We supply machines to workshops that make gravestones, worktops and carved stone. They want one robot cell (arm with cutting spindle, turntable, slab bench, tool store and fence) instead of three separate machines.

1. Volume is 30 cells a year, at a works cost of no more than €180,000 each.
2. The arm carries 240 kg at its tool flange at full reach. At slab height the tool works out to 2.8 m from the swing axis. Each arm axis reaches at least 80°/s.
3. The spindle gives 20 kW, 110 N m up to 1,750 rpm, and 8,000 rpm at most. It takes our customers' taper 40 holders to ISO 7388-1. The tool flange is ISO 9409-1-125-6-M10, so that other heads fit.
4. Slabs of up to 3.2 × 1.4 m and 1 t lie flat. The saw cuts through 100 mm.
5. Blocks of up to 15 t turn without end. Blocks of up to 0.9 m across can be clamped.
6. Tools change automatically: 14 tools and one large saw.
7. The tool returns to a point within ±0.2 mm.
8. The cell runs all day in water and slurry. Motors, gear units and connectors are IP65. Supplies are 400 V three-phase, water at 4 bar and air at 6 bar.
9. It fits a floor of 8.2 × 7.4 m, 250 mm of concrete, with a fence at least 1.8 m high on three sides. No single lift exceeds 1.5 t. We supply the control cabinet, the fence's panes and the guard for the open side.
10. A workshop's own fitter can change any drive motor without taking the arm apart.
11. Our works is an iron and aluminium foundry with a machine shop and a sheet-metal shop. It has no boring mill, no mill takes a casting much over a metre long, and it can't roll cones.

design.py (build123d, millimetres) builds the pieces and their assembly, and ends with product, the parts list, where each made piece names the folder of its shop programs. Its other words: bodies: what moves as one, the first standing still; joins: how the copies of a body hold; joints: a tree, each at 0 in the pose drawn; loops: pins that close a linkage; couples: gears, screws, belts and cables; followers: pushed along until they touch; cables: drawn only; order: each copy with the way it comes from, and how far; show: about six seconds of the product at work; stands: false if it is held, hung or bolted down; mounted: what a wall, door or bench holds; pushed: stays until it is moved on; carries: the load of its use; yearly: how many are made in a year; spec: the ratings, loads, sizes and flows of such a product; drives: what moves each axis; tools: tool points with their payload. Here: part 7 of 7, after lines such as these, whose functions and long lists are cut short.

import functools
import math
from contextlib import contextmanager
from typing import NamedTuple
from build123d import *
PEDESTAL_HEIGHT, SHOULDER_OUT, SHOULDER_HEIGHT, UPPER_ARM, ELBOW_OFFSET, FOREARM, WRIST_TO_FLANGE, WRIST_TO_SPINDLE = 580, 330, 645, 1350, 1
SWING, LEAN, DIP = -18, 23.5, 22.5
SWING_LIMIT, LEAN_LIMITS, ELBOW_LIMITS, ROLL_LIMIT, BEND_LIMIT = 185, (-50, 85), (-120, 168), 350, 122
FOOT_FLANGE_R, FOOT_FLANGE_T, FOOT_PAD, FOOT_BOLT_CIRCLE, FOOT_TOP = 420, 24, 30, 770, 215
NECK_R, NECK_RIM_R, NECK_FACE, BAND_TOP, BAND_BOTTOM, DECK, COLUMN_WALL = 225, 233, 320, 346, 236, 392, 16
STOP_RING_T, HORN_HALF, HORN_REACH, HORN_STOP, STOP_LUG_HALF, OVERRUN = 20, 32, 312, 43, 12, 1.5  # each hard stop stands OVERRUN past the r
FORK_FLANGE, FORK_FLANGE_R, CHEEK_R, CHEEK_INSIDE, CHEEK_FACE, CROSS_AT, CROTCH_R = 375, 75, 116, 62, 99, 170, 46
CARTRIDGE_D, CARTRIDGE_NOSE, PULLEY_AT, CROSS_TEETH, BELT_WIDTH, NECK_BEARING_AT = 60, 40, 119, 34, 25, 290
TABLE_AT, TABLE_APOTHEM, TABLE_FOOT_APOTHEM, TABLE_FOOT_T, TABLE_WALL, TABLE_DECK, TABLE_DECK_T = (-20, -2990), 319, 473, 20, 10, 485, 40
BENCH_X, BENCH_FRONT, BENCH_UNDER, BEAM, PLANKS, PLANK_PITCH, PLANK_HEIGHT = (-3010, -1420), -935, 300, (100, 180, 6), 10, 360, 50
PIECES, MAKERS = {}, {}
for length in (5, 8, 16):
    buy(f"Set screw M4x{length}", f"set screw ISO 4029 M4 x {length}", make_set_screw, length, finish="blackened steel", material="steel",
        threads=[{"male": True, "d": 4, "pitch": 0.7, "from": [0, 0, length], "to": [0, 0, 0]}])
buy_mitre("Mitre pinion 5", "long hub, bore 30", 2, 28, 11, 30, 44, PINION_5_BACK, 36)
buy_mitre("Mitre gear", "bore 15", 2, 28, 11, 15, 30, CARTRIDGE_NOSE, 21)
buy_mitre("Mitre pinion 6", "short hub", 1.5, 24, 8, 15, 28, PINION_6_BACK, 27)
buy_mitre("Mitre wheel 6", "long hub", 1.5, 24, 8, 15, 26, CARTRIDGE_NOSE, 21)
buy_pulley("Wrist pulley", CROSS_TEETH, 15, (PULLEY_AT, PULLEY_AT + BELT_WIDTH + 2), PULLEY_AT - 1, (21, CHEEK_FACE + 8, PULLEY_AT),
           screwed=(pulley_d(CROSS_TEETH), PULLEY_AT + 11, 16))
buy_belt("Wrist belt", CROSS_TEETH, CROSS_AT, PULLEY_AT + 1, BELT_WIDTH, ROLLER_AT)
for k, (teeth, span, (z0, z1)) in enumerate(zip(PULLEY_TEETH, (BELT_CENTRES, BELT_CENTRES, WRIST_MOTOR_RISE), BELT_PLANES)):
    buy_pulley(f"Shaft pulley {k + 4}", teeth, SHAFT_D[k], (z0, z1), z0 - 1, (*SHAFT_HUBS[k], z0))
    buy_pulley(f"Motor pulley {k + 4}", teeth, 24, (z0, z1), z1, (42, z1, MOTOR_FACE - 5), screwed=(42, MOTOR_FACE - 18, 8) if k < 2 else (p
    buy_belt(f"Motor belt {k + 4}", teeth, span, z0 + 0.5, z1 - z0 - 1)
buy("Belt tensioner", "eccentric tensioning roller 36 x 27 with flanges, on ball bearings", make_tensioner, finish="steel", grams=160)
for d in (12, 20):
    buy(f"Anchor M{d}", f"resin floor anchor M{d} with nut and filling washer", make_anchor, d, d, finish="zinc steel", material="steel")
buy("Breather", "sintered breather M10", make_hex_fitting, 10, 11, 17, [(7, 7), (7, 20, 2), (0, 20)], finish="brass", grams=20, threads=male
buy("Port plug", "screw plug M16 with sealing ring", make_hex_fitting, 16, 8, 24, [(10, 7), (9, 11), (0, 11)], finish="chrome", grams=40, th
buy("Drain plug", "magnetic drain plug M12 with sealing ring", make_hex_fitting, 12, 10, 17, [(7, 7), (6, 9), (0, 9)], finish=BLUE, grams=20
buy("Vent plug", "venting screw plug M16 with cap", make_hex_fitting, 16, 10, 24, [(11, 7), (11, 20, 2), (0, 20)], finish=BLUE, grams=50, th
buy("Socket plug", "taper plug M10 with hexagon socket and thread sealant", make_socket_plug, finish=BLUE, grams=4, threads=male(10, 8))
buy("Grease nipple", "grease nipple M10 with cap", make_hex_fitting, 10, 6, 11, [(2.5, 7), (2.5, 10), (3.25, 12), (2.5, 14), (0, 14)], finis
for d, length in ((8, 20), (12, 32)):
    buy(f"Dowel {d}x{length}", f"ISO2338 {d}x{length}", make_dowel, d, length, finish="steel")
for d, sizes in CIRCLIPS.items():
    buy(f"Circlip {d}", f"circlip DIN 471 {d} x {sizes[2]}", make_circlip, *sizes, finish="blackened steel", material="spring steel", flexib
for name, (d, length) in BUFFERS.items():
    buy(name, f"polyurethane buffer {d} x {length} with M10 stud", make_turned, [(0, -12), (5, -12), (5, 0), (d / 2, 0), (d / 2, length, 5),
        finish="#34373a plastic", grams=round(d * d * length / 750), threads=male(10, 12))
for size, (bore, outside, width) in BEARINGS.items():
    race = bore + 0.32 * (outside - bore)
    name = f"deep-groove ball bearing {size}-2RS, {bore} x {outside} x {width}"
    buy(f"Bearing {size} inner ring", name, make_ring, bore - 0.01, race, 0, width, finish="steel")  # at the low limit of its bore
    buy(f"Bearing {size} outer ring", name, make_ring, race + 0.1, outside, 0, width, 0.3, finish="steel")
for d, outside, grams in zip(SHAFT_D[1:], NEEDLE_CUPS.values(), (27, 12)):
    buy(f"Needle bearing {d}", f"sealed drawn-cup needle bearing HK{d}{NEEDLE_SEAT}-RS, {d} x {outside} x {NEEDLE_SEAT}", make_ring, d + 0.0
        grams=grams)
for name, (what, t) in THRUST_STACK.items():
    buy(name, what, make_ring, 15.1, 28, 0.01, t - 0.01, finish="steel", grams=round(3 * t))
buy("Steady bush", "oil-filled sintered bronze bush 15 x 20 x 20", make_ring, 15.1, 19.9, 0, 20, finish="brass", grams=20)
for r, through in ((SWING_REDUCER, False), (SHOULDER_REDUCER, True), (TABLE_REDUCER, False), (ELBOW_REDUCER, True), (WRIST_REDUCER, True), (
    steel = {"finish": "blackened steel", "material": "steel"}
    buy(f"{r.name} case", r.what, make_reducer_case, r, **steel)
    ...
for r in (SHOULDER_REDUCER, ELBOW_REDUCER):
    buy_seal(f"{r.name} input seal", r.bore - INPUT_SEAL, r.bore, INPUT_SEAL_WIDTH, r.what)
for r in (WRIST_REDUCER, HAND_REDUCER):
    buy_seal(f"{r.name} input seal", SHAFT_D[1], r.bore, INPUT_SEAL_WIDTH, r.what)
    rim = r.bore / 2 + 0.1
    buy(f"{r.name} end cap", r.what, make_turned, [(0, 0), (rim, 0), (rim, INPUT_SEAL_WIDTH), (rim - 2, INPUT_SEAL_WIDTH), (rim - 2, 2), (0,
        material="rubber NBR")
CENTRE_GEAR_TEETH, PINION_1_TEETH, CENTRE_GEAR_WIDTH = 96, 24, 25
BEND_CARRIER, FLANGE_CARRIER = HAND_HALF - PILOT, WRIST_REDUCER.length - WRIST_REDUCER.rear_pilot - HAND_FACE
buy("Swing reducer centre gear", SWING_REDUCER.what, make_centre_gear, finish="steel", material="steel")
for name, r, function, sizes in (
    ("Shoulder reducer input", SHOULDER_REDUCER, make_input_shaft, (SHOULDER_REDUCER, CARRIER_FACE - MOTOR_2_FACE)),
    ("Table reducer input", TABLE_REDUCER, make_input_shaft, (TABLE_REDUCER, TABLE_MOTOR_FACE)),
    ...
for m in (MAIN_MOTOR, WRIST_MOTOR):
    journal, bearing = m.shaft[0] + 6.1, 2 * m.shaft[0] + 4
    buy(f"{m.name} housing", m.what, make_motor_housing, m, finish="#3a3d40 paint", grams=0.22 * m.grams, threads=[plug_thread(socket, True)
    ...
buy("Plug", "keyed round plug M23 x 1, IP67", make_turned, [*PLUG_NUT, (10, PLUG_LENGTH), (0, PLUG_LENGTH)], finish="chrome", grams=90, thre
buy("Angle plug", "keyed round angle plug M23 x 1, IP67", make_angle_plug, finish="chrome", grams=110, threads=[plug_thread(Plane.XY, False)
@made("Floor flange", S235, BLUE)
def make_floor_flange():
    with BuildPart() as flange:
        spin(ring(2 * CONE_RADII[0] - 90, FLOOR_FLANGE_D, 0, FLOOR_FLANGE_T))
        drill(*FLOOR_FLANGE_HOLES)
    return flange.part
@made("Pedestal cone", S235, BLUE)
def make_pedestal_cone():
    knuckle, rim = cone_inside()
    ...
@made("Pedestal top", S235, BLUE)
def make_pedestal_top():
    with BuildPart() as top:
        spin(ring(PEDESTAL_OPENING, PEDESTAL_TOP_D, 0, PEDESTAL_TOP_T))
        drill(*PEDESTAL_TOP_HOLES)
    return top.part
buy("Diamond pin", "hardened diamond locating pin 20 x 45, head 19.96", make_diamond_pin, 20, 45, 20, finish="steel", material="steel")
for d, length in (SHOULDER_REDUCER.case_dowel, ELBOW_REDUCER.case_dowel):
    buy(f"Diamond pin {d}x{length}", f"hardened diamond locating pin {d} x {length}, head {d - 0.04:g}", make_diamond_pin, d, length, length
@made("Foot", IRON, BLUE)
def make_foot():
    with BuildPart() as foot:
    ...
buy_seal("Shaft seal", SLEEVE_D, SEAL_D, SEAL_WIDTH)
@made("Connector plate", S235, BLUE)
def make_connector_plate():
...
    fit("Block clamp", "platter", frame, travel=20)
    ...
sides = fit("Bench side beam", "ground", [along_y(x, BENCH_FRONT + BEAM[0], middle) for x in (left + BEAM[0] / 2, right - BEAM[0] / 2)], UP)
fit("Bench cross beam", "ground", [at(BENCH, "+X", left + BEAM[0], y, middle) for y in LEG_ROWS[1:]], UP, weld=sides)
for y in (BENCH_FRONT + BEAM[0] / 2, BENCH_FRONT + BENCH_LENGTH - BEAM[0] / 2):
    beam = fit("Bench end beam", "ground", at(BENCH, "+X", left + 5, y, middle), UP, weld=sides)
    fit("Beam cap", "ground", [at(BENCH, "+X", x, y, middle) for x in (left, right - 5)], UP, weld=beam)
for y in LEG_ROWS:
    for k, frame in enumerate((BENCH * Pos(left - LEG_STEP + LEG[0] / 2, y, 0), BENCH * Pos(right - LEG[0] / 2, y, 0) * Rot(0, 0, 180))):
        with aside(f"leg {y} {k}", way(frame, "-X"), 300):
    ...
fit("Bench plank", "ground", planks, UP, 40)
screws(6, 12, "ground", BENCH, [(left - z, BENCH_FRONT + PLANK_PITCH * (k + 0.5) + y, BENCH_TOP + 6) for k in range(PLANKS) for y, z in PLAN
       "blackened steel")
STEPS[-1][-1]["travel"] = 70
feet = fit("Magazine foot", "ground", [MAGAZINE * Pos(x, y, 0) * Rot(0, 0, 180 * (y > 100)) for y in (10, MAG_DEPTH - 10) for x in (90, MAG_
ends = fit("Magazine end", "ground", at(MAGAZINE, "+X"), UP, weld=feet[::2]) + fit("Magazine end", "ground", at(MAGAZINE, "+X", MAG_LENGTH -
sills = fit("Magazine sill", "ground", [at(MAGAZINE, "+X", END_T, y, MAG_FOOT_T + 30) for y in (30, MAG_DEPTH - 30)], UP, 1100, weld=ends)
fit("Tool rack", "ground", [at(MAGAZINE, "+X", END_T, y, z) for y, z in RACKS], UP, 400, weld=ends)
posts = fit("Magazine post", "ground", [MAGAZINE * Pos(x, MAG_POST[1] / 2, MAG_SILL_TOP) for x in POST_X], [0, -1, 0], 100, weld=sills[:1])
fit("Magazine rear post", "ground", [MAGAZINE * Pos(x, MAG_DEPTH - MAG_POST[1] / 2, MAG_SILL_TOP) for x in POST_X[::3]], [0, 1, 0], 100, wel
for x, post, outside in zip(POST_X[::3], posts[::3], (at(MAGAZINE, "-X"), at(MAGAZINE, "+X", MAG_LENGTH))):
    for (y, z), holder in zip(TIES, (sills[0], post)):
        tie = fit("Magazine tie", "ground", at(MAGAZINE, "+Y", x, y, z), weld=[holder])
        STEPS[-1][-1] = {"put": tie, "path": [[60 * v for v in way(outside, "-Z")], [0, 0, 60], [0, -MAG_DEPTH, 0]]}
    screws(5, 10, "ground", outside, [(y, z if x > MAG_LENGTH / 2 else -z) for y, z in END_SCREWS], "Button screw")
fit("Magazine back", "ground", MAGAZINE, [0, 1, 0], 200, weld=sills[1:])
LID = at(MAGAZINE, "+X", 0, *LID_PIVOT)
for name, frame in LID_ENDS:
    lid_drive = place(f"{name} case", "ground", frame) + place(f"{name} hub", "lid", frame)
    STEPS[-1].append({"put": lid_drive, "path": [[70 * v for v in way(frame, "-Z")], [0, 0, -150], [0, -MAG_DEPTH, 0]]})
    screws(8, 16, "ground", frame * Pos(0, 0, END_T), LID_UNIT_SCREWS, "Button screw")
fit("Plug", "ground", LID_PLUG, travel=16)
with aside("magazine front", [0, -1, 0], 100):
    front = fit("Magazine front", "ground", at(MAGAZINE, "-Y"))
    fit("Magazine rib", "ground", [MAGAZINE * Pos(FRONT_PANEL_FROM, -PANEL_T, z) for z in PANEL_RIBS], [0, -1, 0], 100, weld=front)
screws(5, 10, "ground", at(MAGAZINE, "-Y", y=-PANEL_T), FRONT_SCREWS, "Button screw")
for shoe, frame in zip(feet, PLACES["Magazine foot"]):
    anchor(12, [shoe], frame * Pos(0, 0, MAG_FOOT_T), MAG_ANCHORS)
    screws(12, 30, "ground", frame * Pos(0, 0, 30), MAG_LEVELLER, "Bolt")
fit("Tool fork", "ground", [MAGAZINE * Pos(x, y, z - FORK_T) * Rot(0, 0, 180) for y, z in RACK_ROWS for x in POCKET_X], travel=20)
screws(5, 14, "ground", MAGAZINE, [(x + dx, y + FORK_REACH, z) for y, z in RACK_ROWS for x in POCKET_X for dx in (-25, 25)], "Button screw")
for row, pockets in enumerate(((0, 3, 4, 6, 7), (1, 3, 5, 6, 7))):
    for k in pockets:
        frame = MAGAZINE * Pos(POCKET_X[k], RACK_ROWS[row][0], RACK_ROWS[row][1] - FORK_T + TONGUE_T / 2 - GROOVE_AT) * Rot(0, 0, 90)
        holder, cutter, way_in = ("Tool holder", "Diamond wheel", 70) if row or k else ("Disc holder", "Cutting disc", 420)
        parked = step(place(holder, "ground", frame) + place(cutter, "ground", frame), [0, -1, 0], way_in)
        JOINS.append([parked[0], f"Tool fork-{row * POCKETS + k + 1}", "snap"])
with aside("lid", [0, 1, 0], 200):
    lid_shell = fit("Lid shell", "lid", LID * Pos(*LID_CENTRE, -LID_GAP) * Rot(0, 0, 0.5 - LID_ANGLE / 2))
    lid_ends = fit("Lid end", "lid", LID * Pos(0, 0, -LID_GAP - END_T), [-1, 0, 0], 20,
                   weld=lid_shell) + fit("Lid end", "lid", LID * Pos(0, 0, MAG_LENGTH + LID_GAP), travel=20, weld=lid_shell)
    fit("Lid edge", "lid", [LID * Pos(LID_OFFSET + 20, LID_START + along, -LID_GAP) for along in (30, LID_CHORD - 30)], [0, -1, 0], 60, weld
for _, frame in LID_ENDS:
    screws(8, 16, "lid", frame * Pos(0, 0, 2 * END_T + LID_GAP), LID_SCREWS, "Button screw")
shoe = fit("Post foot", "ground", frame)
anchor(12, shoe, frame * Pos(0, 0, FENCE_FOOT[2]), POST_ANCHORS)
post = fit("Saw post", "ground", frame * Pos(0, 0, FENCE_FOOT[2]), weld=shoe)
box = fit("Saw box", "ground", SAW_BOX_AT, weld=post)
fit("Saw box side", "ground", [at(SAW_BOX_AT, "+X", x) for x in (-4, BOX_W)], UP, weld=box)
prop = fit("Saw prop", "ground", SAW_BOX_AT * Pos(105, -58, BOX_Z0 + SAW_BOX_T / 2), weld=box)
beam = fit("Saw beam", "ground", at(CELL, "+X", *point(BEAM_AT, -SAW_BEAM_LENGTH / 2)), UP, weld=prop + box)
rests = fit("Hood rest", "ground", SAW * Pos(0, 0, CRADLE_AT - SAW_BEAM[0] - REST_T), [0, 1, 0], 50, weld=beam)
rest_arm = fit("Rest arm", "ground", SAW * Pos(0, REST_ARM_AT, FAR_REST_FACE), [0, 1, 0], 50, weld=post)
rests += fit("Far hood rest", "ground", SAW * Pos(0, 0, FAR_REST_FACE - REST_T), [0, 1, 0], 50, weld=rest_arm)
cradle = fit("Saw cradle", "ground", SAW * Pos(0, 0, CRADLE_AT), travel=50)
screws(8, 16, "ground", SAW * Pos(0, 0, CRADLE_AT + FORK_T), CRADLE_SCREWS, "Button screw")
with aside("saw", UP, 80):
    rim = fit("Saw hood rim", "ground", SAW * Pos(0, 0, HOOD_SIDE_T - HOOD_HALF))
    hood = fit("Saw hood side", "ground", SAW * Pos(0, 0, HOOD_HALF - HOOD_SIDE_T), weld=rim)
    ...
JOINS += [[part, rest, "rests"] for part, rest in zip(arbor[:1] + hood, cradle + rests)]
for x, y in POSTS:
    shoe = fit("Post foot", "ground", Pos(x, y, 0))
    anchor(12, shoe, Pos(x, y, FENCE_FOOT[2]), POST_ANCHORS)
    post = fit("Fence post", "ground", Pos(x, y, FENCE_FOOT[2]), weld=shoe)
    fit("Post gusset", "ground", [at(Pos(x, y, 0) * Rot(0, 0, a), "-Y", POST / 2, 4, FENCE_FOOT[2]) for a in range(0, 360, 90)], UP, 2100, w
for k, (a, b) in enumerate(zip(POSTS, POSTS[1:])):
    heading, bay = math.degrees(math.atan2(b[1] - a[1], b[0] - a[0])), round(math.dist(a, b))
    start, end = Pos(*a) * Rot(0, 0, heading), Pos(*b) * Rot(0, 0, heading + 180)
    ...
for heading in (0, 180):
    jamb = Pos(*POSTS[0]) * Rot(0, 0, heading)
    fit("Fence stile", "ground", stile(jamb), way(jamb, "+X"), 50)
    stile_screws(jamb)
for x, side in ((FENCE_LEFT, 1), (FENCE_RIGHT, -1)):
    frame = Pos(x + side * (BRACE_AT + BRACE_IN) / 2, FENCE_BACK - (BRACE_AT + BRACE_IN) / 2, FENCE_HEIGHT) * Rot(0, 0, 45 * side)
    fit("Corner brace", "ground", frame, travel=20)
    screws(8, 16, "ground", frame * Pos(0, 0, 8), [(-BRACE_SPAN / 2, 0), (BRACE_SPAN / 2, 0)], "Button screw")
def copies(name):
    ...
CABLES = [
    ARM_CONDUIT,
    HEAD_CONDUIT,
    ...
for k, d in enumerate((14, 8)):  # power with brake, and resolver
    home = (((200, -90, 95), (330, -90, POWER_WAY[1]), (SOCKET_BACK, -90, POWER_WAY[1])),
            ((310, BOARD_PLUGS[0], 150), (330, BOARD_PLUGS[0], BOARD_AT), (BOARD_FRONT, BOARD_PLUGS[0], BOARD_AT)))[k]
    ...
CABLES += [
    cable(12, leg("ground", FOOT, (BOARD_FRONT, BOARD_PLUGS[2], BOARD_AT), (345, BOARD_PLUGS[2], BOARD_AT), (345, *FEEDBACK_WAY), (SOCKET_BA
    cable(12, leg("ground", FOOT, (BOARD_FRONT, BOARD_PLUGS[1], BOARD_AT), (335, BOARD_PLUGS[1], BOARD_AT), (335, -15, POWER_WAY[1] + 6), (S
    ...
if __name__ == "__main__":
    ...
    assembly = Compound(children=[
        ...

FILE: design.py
        *copies("Flange reducer main bearing"),  # Flange reducer main bearing
        *copies("Flange reducer lip seal"),  # Flange reducer lip seal
        *copies("Flange reducer disc"),  # Flange reducer disc
        *copies("Flange reducer crank"),  # Flange reducer crank
        *copies("Flange reducer end cap"),  # Flange reducer end cap
        *copies("Flange reducer input seal"),  # Flange reducer input seal
        *copies("Mitre gear"),  # Mitre gear
        *copies("Hand ring"),  # Hand ring
        *copies("Screw M6x45"),  # Screw M6x45
        *copies("Tool flange"),  # Tool flange
        *copies("Screw M8x40"),  # Screw M8x40
        *copies("Bend reducer input"),  # Bend reducer input
        *copies("Wrist reducer end cap"),  # Wrist reducer end cap
        *copies("Wrist reducer input seal"),  # Wrist reducer input seal
        *copies("Wrist pulley"),  # Wrist pulley
        *copies("Set screw M4x16"),  # Set screw M4x16
        *copies("Bearing cartridge"),  # Bearing cartridge
        *copies("Cross shaft"),  # Cross shaft
        *copies("Bearing 6202 outer ring"),  # Bearing 6202 outer ring
        *copies("Bearing 6202 inner ring"),  # Bearing 6202 inner ring
        *copies("Key 5x5x16"),  # Key 5x5x16
        *copies("Key 5x5x25"),  # Key 5x5x25
        *copies("Screw M4x16"),  # Screw M4x16
        *copies("Mitre wheel 6"),  # Mitre wheel 6
        *copies("Wrist belt"),  # Wrist belt
        *copies("Belt tensioner"),  # Belt tensioner
        *copies("Screw M8x45"),  # Screw M8x45
        *copies("Wrist cover"),  # Wrist cover
        *copies("Screw M5x30"),  # Screw M5x30
        *copies("Screw M10x160 painted"),  # Screw M10x160 painted
        *copies("Bearing 6009 outer ring"),  # Bearing 6009 outer ring
        *copies("Bearing 6009 inner ring"),  # Bearing 6009 inner ring
        *copies("Key 8x5x16"),  # Key 8x5x16
        *copies("Key 6x4x16"),  # Key 6x4x16
        *copies("Key 5x5x18"),  # Key 5x5x18
        *copies("Shaft pulley 4"),  # Shaft pulley 4
        *copies("Motor belt 4"),  # Motor belt 4
        *copies("Shaft pulley 5"),  # Shaft pulley 5
        *copies("Motor belt 5"),  # Motor belt 5
        *copies("Shaft pulley 6"),  # Shaft pulley 6
        *copies("Motor belt 6"),  # Motor belt 6
        *copies("Motor plate"),  # Motor plate
        *copies("Screw M6x16"),  # Screw M6x16
        *copies("Side slide"),  # Side slide
        *copies("Wrist motor housing"),  # Wrist motor housing
        *copies("Wrist motor rotor"),  # Wrist motor rotor
        *copies("Wrist motor stator"),  # Wrist motor stator
        *copies("Wrist motor brake"),  # Wrist motor brake
        *copies("Wrist motor resolver"),  # Wrist motor resolver
        *copies("Wrist motor bearing"),  # Wrist motor bearing
        *copies("Screw M8x20"),  # Screw M8x20
        *copies("Motor pulley 4"),  # Motor pulley 4
        *copies("Set screw M4x8"),  # Set screw M4x8
        *copies("Washer M6"),  # Washer M6
        *copies("Motor pulley 5"),  # Motor pulley 5
        *copies("Middle slide"),  # Middle slide
        *copies("Motor pulley 6"),  # Motor pulley 6
        *copies("Belt cover"),  # Belt cover
        *copies("Earth disc"),  # Earth disc
        *copies("Harness clamp"),  # Harness clamp
        *copies("Lead clip"),  # Lead clip
        *copies("Conduit bracket"),  # Conduit bracket
        *copies("Conduit riser"),  # Conduit riser
        *copies("Button screw M6x16"),  # Button screw M6x16
        *copies("Conduit swivel"),  # Conduit swivel
        *copies("Valve box"),  # Valve box
        *copies("Hose fitting 8"),  # Hose fitting 8
        *copies("Dowel 10x24"),  # Dowel 10x24
        *copies("Flange adapter"),  # Flange adapter
        *copies("Screw M10x30"),  # Screw M10x30
        *copies("Spindle plate"),  # Spindle plate
        *copies("Conduit strap"),  # Conduit strap
        *copies("Screw M10x25"),  # Screw M10x25
        *copies("Spindle housing"),  # Spindle housing
        *copies("Screw M12x40"),  # Screw M12x40
        *copies("Spindle body"),  # Spindle body
        *copies("Spindle shaft"),  # Spindle shaft
        *copies("Spindle stator"),  # Spindle stator
        *copies("Spindle bearing"),  # Spindle bearing
        *copies("Breather"),  # Breather
        *copies("O-ring"),  # O-ring
        *copies("Nozzle ring"),  # Nozzle ring
        *copies("Water nozzle"),  # Water nozzle
        *copies("Stop block"),  # Stop block
        *copies("Hose fitting 16"),  # Hose fitting 16
        *copies("Screw M8x70"),  # Screw M8x70
        *copies("Spindle plug"),  # Spindle plug
        *copies("Spindle cover"),  # Spindle cover
        *copies("Spindle cover end"),  # Spindle cover end
        *copies("Conduit grommet"),  # Conduit grommet
        *copies("Screw M8x25"),  # Screw M8x25
        *copies("Flush coupling"),  # Flush coupling
        *copies("Conduit clamp"),  # Conduit clamp
        *copies("Clamp liner"),  # Clamp liner
        *copies("Clamp cap"),  # Clamp cap
        *copies("Screw M6x55"),  # Screw M6x55
        *copies("Tool holder"),  # Tool holder
        *copies("Diamond wheel"),  # Diamond wheel
        *copies("Connector plate"),  # Connector plate
        *copies("Window gasket"),  # Window gasket
        *copies("Standoff"),  # Standoff
        *copies("Resolver board"),  # Resolver board
        *copies("Screw M3x8"),  # Screw M3x8
        *copies("Bulkhead socket"),  # Bulkhead socket
        *copies("Socket nut"),  # Socket nut
        *copies("Power socket"),  # Power socket
        *copies("Power plug"),  # Power plug
        *copies("Screw M4x10"),  # Screw M4x10
        *copies("Nut M6"),  # Nut M6
        *copies("Service box"),  # Service box
        *copies("Terminal block"),  # Terminal block
        *copies("Box gasket"),  # Box gasket
        *copies("Button screw M8x20"),  # Button screw M8x20
        *copies("Blanking plug"),  # Blanking plug
        *copies("Screw M6x8"),  # Screw M6x8
        *copies("Service box lid"),  # Service box lid
        *copies("Screw M6x60"),  # Screw M6x60
        *copies("Cable gland"),  # Cable gland
        *copies("Conduit elbow"),  # Conduit elbow
        *copies("Table foot"),  # Table foot
        *copies("Table rear wall"),  # Table rear wall
        *copies("Table wall"),  # Table wall
        *copies("Table deck"),  # Table deck
        *copies("Table gusset"),  # Table gusset
        *copies("Table bearing outer ring"),  # Table bearing outer ring
        *copies("Table bearing inner ring"),  # Table bearing inner ring
        *copies("Table bearing seal"),  # Table bearing seal
        *copies("Screw M12x55"),  # Screw M12x55
        *copies("Table reducer case"),  # Table reducer case
        *copies("Table reducer carrier"),  # Table reducer carrier
        *copies("Table reducer input"),  # Table reducer input
        *copies("Table reducer main bearing"),  # Table reducer main bearing
        *copies("Table reducer lip seal"),  # Table reducer lip seal
        *copies("Table reducer disc"),  # Table reducer disc
        *copies("Table reducer crank"),  # Table reducer crank
        *copies("Table motor flange"),  # Table motor flange
        *copies("Flex plate"),  # Flex plate
        *copies("Screw M16x30"),  # Screw M16x30
        *copies("Platter hub"),  # Platter hub
        *copies("Table neck"),  # Table neck
        *copies("Neck rim"),  # Neck rim
        *copies("Platter rib"),  # Platter rib
        *copies("Platter base"),  # Platter base
        *copies("Platter top"),  # Platter top
        *copies("Neck hatch"),  # Neck hatch
        *copies("Button screw M4x6"),  # Button screw M4x6
        *copies("Screw M16x65"),  # Screw M16x65
        *copies("Socket cover"),  # Socket cover
        *copies("Button screw M6x12"),  # Button screw M6x12
        *copies("Square cover"),  # Square cover
        *copies("Tall cover"),  # Tall cover
        *copies("Bolt M16x55"),  # Bolt M16x55
        *copies("Block clamp"),  # Block clamp
        *copies("Bolt M16x60"),  # Bolt M16x60
        *copies("Bolt M16x40"),  # Bolt M16x40
        *copies("Clamp jaw"),  # Clamp jaw
        *copies("Bench side beam"),  # Bench side beam
        *copies("Bench cross beam"),  # Bench cross beam
        *copies("Bench end beam"),  # Bench end beam
        *copies("Beam cap"),  # Beam cap
        *copies("Bench foot"),  # Bench foot
        *copies("Bench leg"),  # Bench leg
        *copies("Leg cap"),  # Leg cap
        *copies("Leg gusset"),  # Leg gusset
        *copies("Levelling screw"),  # Levelling screw
        *copies("Bench plank"),  # Bench plank
        *copies("Button screw M6x12 black"),  # Button screw M6x12 black
        *copies("Magazine foot"),  # Magazine foot
        *copies("Magazine end"),  # Magazine end
        *copies("Magazine sill"),  # Magazine sill
        *copies("Tool rack"),  # Tool rack
        *copies("Magazine post"),  # Magazine post
        *copies("Magazine rear post"),  # Magazine rear post
        *copies("Magazine tie"),  # Magazine tie
        *copies("Button screw M5x10"),  # Button screw M5x10
        *copies("Magazine back"),  # Magazine back
        *copies("Lid bearing case"),  # Lid bearing case
        *copies("Lid bearing hub"),  # Lid bearing hub
        *copies("Lid actuator case"),  # Lid actuator case
        *copies("Lid actuator hub"),  # Lid actuator hub
        *copies("Magazine front"),  # Magazine front
        *copies("Magazine rib"),  # Magazine rib
        *copies("Anchor M12"),  # Anchor M12
        *copies("Bolt M12x30"),  # Bolt M12x30
        *copies("Tool fork"),  # Tool fork
        *copies("Button screw M5x14"),  # Button screw M5x14
        *copies("Disc holder"),  # Disc holder
        *copies("Cutting disc"),  # Cutting disc
        *copies("Lid shell"),  # Lid shell
        *copies("Lid end"),  # Lid end
        *copies("Lid edge"),  # Lid edge
        *copies("Post foot"),  # Post foot
        *copies("Saw post"),  # Saw post
        *copies("Saw box"),  # Saw box
        *copies("Saw box side"),  # Saw box side
        *copies("Saw prop"),  # Saw prop
        *copies("Saw beam"),  # Saw beam
        *copies("Hood rest"),  # Hood rest
        *copies("Rest arm"),  # Rest arm
        *copies("Far hood rest"),  # Far hood rest
        *copies("Saw cradle"),  # Saw cradle
        *copies("Saw hood rim"),  # Saw hood rim
        *copies("Saw hood side"),  # Saw hood side
        *copies("Flap bar"),  # Flap bar
        *copies("Splash guard"),  # Splash guard
        *copies("Flap strip"),  # Flap strip
        *copies("Button screw M5x12"),  # Button screw M5x12
        *copies("Saw blade"),  # Saw blade
        *copies("Saw arbor"),  # Saw arbor
        *copies("Arbor housing"),  # Arbor housing
        *copies("Torque pin seal"),  # Torque pin seal
        *copies("Spray fork"),  # Spray fork
        *copies("Screw M5x12"),  # Screw M5x12
        *copies("Blade flange"),  # Blade flange
        *copies("Bolt M20x35"),  # Bolt M20x35
        *copies("Fence post"),  # Fence post
        *copies("Post gusset"),  # Post gusset
        *copies("Fence stile"),  # Fence stile
        *copies("Fence rail 1640"),  # Fence rail 1640
        *copies("Button screw M6x10"),  # Button screw M6x10
        *copies("Brace lug"),  # Brace lug
        *copies("Fence rail 1780"),  # Fence rail 1780
        *copies("Fence rail 1850"),  # Fence rail 1850
        *copies("Corner brace"),  # Corner brace
    ])


def hinge(name, on, moves, frame, axis, limits=None, **more):
    return {"name": name, "type": "hinge", "on": on, "moves": moves, "at": point(frame), "axis": way(frame, axis), **({"range": list(limits)} if limits else {}), **more}


def couple(follows, drive, ratio, follower, driver, **more):
    return {"follows": follows, "drive": drive, **({"ratio": ratio} if ratio else {}), "between": [follower, driver], **more}


def drive(joint, rotor_body, rated, peak, speed, **more):
    return {"joint": joint, "by": MOTORS[rotor_body][3], "rated": rated, "peak": peak, "speed": speed, "brake": True, **more}


ELBOW_ANGLE = 90 - LEAN + DIP
ELBOW = FORE * Pos(0, 0, -ELBOW_OFFSET)
CROSS = WRIST * Pos(CROSS_AT, 0, 0)
product = {
    "name": "Stone-cutting robot cell",
    "yearly": 30,
    "pieces": {name: PIECES[name] for name in PLACES},
    "bodies": BODIES,
    "joins": JOINS,
    "joints": [
        # The six ranges are the bare arm's. With the spindle's conduit on, the controller narrows roll, bend and flange to what it allows, and swing to 100 toward the table
        # and 150 toward the magazine, whose last pocket lies at 146. On that side the conduit's slack hangs in a loop outside the service box, 500 over the floor
        hinge("swing", "ground", "column", COLUMN * Pos(0, 0, NECK_FACE - 50), "+Z", (-SWING_LIMIT - SWING, SWING_LIMIT - SWING)),
        hinge("shoulder", "column", "upper arm", ARM * Pos(0, FLANGE_SEAT - 30, 0), "-Y", [limit - LEAN for limit in LEAN_LIMITS]),
        hinge("elbow", "upper arm", "forearm", ELBOW * Pos(0, FLANGE_SEAT - 30, 0), "-Y", [limit - ELBOW_ANGLE for limit in ELBOW_LIMITS]),
        hinge("roll", "forearm", "fork", FORE * Pos(ROLL_CARRIER + 30, 0, 0), "+X", (-ROLL_LIMIT, ROLL_LIMIT)),
        hinge("bend", "fork", "hand", WRIST, "-Y", (-BEND_LIMIT, BEND_LIMIT)),
        hinge("flange", "hand", "flange", WRIST * Pos(30 - FLANGE_CARRIER, 0, 0), "-X", (-ROLL_LIMIT, ROLL_LIMIT)),
        hinge("spindle", "flange", "spindle", HEAD, "+Z"),
        hinge("table", "ground", "platter", TABLE * Pos(0, 0, TABLE_DECK + 40), "+Z"),
        hinge("lid", "ground", "lid", LID, "+Z", (0, 90)),
        hinge("stop ring", "column", "stop ring", COLUMN * Pos(0, 0, FOOT_TOP + STOP_RING_T / 2), "+Z", (-STOP_RING_PLAY, STOP_RING_PLAY)),
        hinge("balancer pivot", "column", "balancer", BARREL, "+Y", (-26, 10)),
        {"name": "balancer stroke", "type": "slide", "on": "balancer", "moves": "balancer rod", "at": point(BARREL, -300), "axis": way(BARREL, "-X"), "range": [-30, 220]},
        hinge("swing input", "column", "swing input", COLUMN * Pos(0, 0, NECK_FACE - 50), "+Z"),
        *(hinge(name, "upper arm" if name == "motor 2" else body, name, frame * Pos(0, 0, -100), "+Z") for name, (_, body, frame, _) in MOTORS.items()),
        hinge("shaft 4", "forearm", "shaft 4", FORE, "+X"),
        *(hinge(f"shaft {k}", "fork", f"shaft {k}", WRIST * Pos(NECK_BEARING_AT, 0, 0), "+X") for k in (5, 6)),
        hinge("cross shaft 5", "fork", "cross shaft 5", CROSS * Pos(0, -70, 0), "-Y"),
        hinge("cross shaft 6", "fork", "cross shaft 6", CROSS * Pos(0, 70, 0), "+Y"),
        hinge("bend input", "fork", "bend input", WRIST * Pos(0, -70, 0), "-Y"),
        hinge("hand shaft", "hand", "hand shaft", WRIST * Pos(0, 70, 0), "+Y"),
        hinge("flange input", "hand", "flange input", WRIST * Pos(-120, 0, 0), "-X"),
    ],
    "loops": [{"between": ["balancer rod", "upper arm"], "at": point(ROD), "axis": FAR}],
    "followers": [{"joint": "stop ring", "between": [stop_ring[0], *swing_buffers], "pushed": True}],

    "couples": [
        couple("swing input", "swing", 55, swing_unit[2], swing_unit[1], unit=True),
        couple("motor 1", "swing input", CENTRE_GEAR_TEETH / PINION_1_TEETH, pinion_1[0], swing_unit[2]),
        couple("motor 2", "shoulder", 251, shoulder_unit[2], shoulder_unit[1], unit=True),  # against the upper arm; against its own housing on the column it is 250
        couple("motor 3", "elbow", 240, elbow_unit[2], elbow_unit[1], unit=True),
        couple("motor 7", "table", 250, table_unit[2], table_unit[1], unit=True),
        couple("shaft 4", "roll", 200, roll_unit[2], roll_unit[1], unit=True),
        couple("bend input", "bend", 200, bend_unit[2], bend_unit[1], unit=True),
        couple("flange input", "flange", 125, flange_unit[2], flange_unit[1], unit=True),
        couple("cross shaft 5", "bend input", 0, cross_pulley_5[0], bend_pulley[0], belt=belts[0]),
        couple("shaft 5", "cross shaft 5", -1, mitre_5[0], cross_mitre_5[0]),
        couple("hand shaft", "flange input", -1, hand_mitre[0], hand_pinion[0]),
        couple("cross shaft 6", "hand shaft", 0, cross_pulley_6[0], hand_pulley[0], belt=belts[1]),
        couple("shaft 6", "cross shaft 6", -1, mitre_6[0], cross_mitre_6[0]),
        *(couple(f"motor {k + 4}", f"shaft {k + 4}", 0, pinions[k], wheels[k], belt=belts[k + 2]) for k in range(3)),
    ],
    "drives": [  # the motor's rated and peak torque times the ratio and 0.85, within the reducer's rating
        drive("swing", "motor 1", 5900, 14000, 105),
        drive("shoulder", "motor 2", 6800, 17000, 95),  # the balancer adds up to 7600 N m, which the full payload at full reach needs
        drive("elbow", "motor 3", 6200, 12400, 100),
        drive("roll", "motor 4", 1450, 2900, 135),
        drive("bend", "motor 5", 1400, 2800, 130, **{"with": "roll"}),
        drive("flange", "motor 6", 860, 1700, 205, **{"with": "bend"}),  # and with roll
        drive("table", "motor 7", 6800, 17000, 18),
        {"joint": "spindle", "by": spindle, "rated": 110, "peak": 150, "speed": 48000},
        {"joint": "lid", "by": lid_drive, "rated": 250, "peak": 375, "speed": 30, "brake": True},
    ],
    "tools": [{"on": tool_flange[0], "at": point(WRIST, -WRIST_TO_FLANGE), "payload_kg": 240}],
    # Rails, all fused in the control cabinet, which is left out: 400 V three-phase to seven servo drives (main motors 16 A, 48 A peak; wrist motors 6 A, 20 A peak) and the
    # spindle's inverter (42 A); 24 V 20 A for the seven brakes (1 A each), the lid's gearmotor (10 A), the valve box and the sensors.
    # Air: one hose at 6 bar to the valve box, whose valve feeds the drawbar's release port only for a tool change; another at 1 bar to the spindle's seal, on whenever water is.
    # Water at 4 bar, which cools the spindle and then the cut: one hose for the wheel's nozzles (15 l/min) and one for the saw (25 l/min), each on its own valve in the cabinet.
    # The two-channel stop circuit in the cabinet takes the torque off all drives and the 24 V off the brakes; the fence's panes, its gate and the gate's switch are left out with it.
    # Each motor of the arm with its brake has a module in the power connector. Motors 1 and 2: 14 mm cables. Motors 3 to 6: the 42 mm harness, then 14 and 10 mm cables.
    # The six resolvers: 8 and 6 mm cables to the resolver board, and from there through the round socket to the drives. The table's motor, brake and resolver: the two sockets in its base.
    # Spindle with its clamp and heat sensors, its hoses, and the valve box: the 80 mm conduit from the service box. The lid's gearmotor, brake and end switches: a 10 mm cable.
    # Earth: a core in each motor's cable, which also earths the link that the motor is screwed to, and lugs on the service box, its lid, the connector plate, the upper arm and the forearm.
    "cables": CABLES,
    "order": STEPS[0],
    "show": [
        {"move": {"swing": -108, "shoulder": -22, "elbow": 48, "roll": 8, "bend": -49, "flange": 5}, "seconds": 1.1},
        {"move": {"swing": -103, "shoulder": 17.5, "elbow": 45, "roll": 1, "bend": -85, "flange": 0}, "seconds": 0.5},
        {"move": {"swing": -108, "shoulder": -22, "elbow": 48, "roll": 8, "bend": -49, "flange": 5}, "seconds": 0.5},
        {"move": {"swing": -30, "shoulder": 0, "elbow": 20, "roll": 0, "bend": -43, "flange": 0, "lid": 24, "spindle": 360}, "seconds": 0.8},
        {"move": {"swing": -4, "shoulder": 24, "elbow": 17, "bend": -63, "lid": 36, "spindle": 720}, "seconds": 0.4},
        {"move": {"swing": 26, "shoulder": 21, "elbow": 25, "bend": -69, "lid": 63, "spindle": 2160}, "seconds": 0.9},
        {"move": {"swing": 68, "shoulder": 0, "elbow": 12, "bend": -34, "lid": 78, "spindle": 2880}, "seconds": 0.5},
        {"move": {"swing": 108, "shoulder": 21, "elbow": 14, "bend": -83, "lid": 90, "spindle": 3600}, "seconds": 0.5},
        {"move": {"swing": 92, "shoulder": 29, "elbow": -3, "roll": 35, "bend": -90, "flange": 40, "table": 23, "spindle": 5400}, "seconds": 1.3},
    ],
    "carries": [{"on": ["Platter top-1"], "newtons": 147000}, {"on": [f"Bench plank-{k + 1}" for k in range(PLANKS)], "newtons": 10000}],
    "stands": False,
    "mounted": MOUNTED,
    "spec": {
        "grams": 4600000,  # the arm's 1120 kg, and an estimate for the rest of the cell
        "volts": 400,
        "ip": 65,  # of the motors, plugs, reducers and service box; the covers only keep spray off
        "flows": [{"of": "water", "bar": 4, "in": point(HEAD * WATER_AT.location, z=FITTING_LENGTHS[16] - 4),
                   "out": point(PLACES["Water nozzle"][0] * NOZZLE_AIM.location, z=NOZZLE_LENGTH - 3), "bore": 1.5},
                  {"of": "water", "bar": 4, "in": point(HEAD * SAW_WATER_AT.location, z=FITTING_LENGTHS[16] - 4), "out": point(HEAD * SOCKET_MOUTH.location, z=-4), "bore": 5}],
        "mates": [[tool_flange[0], "PCD 125"]],
    },
}
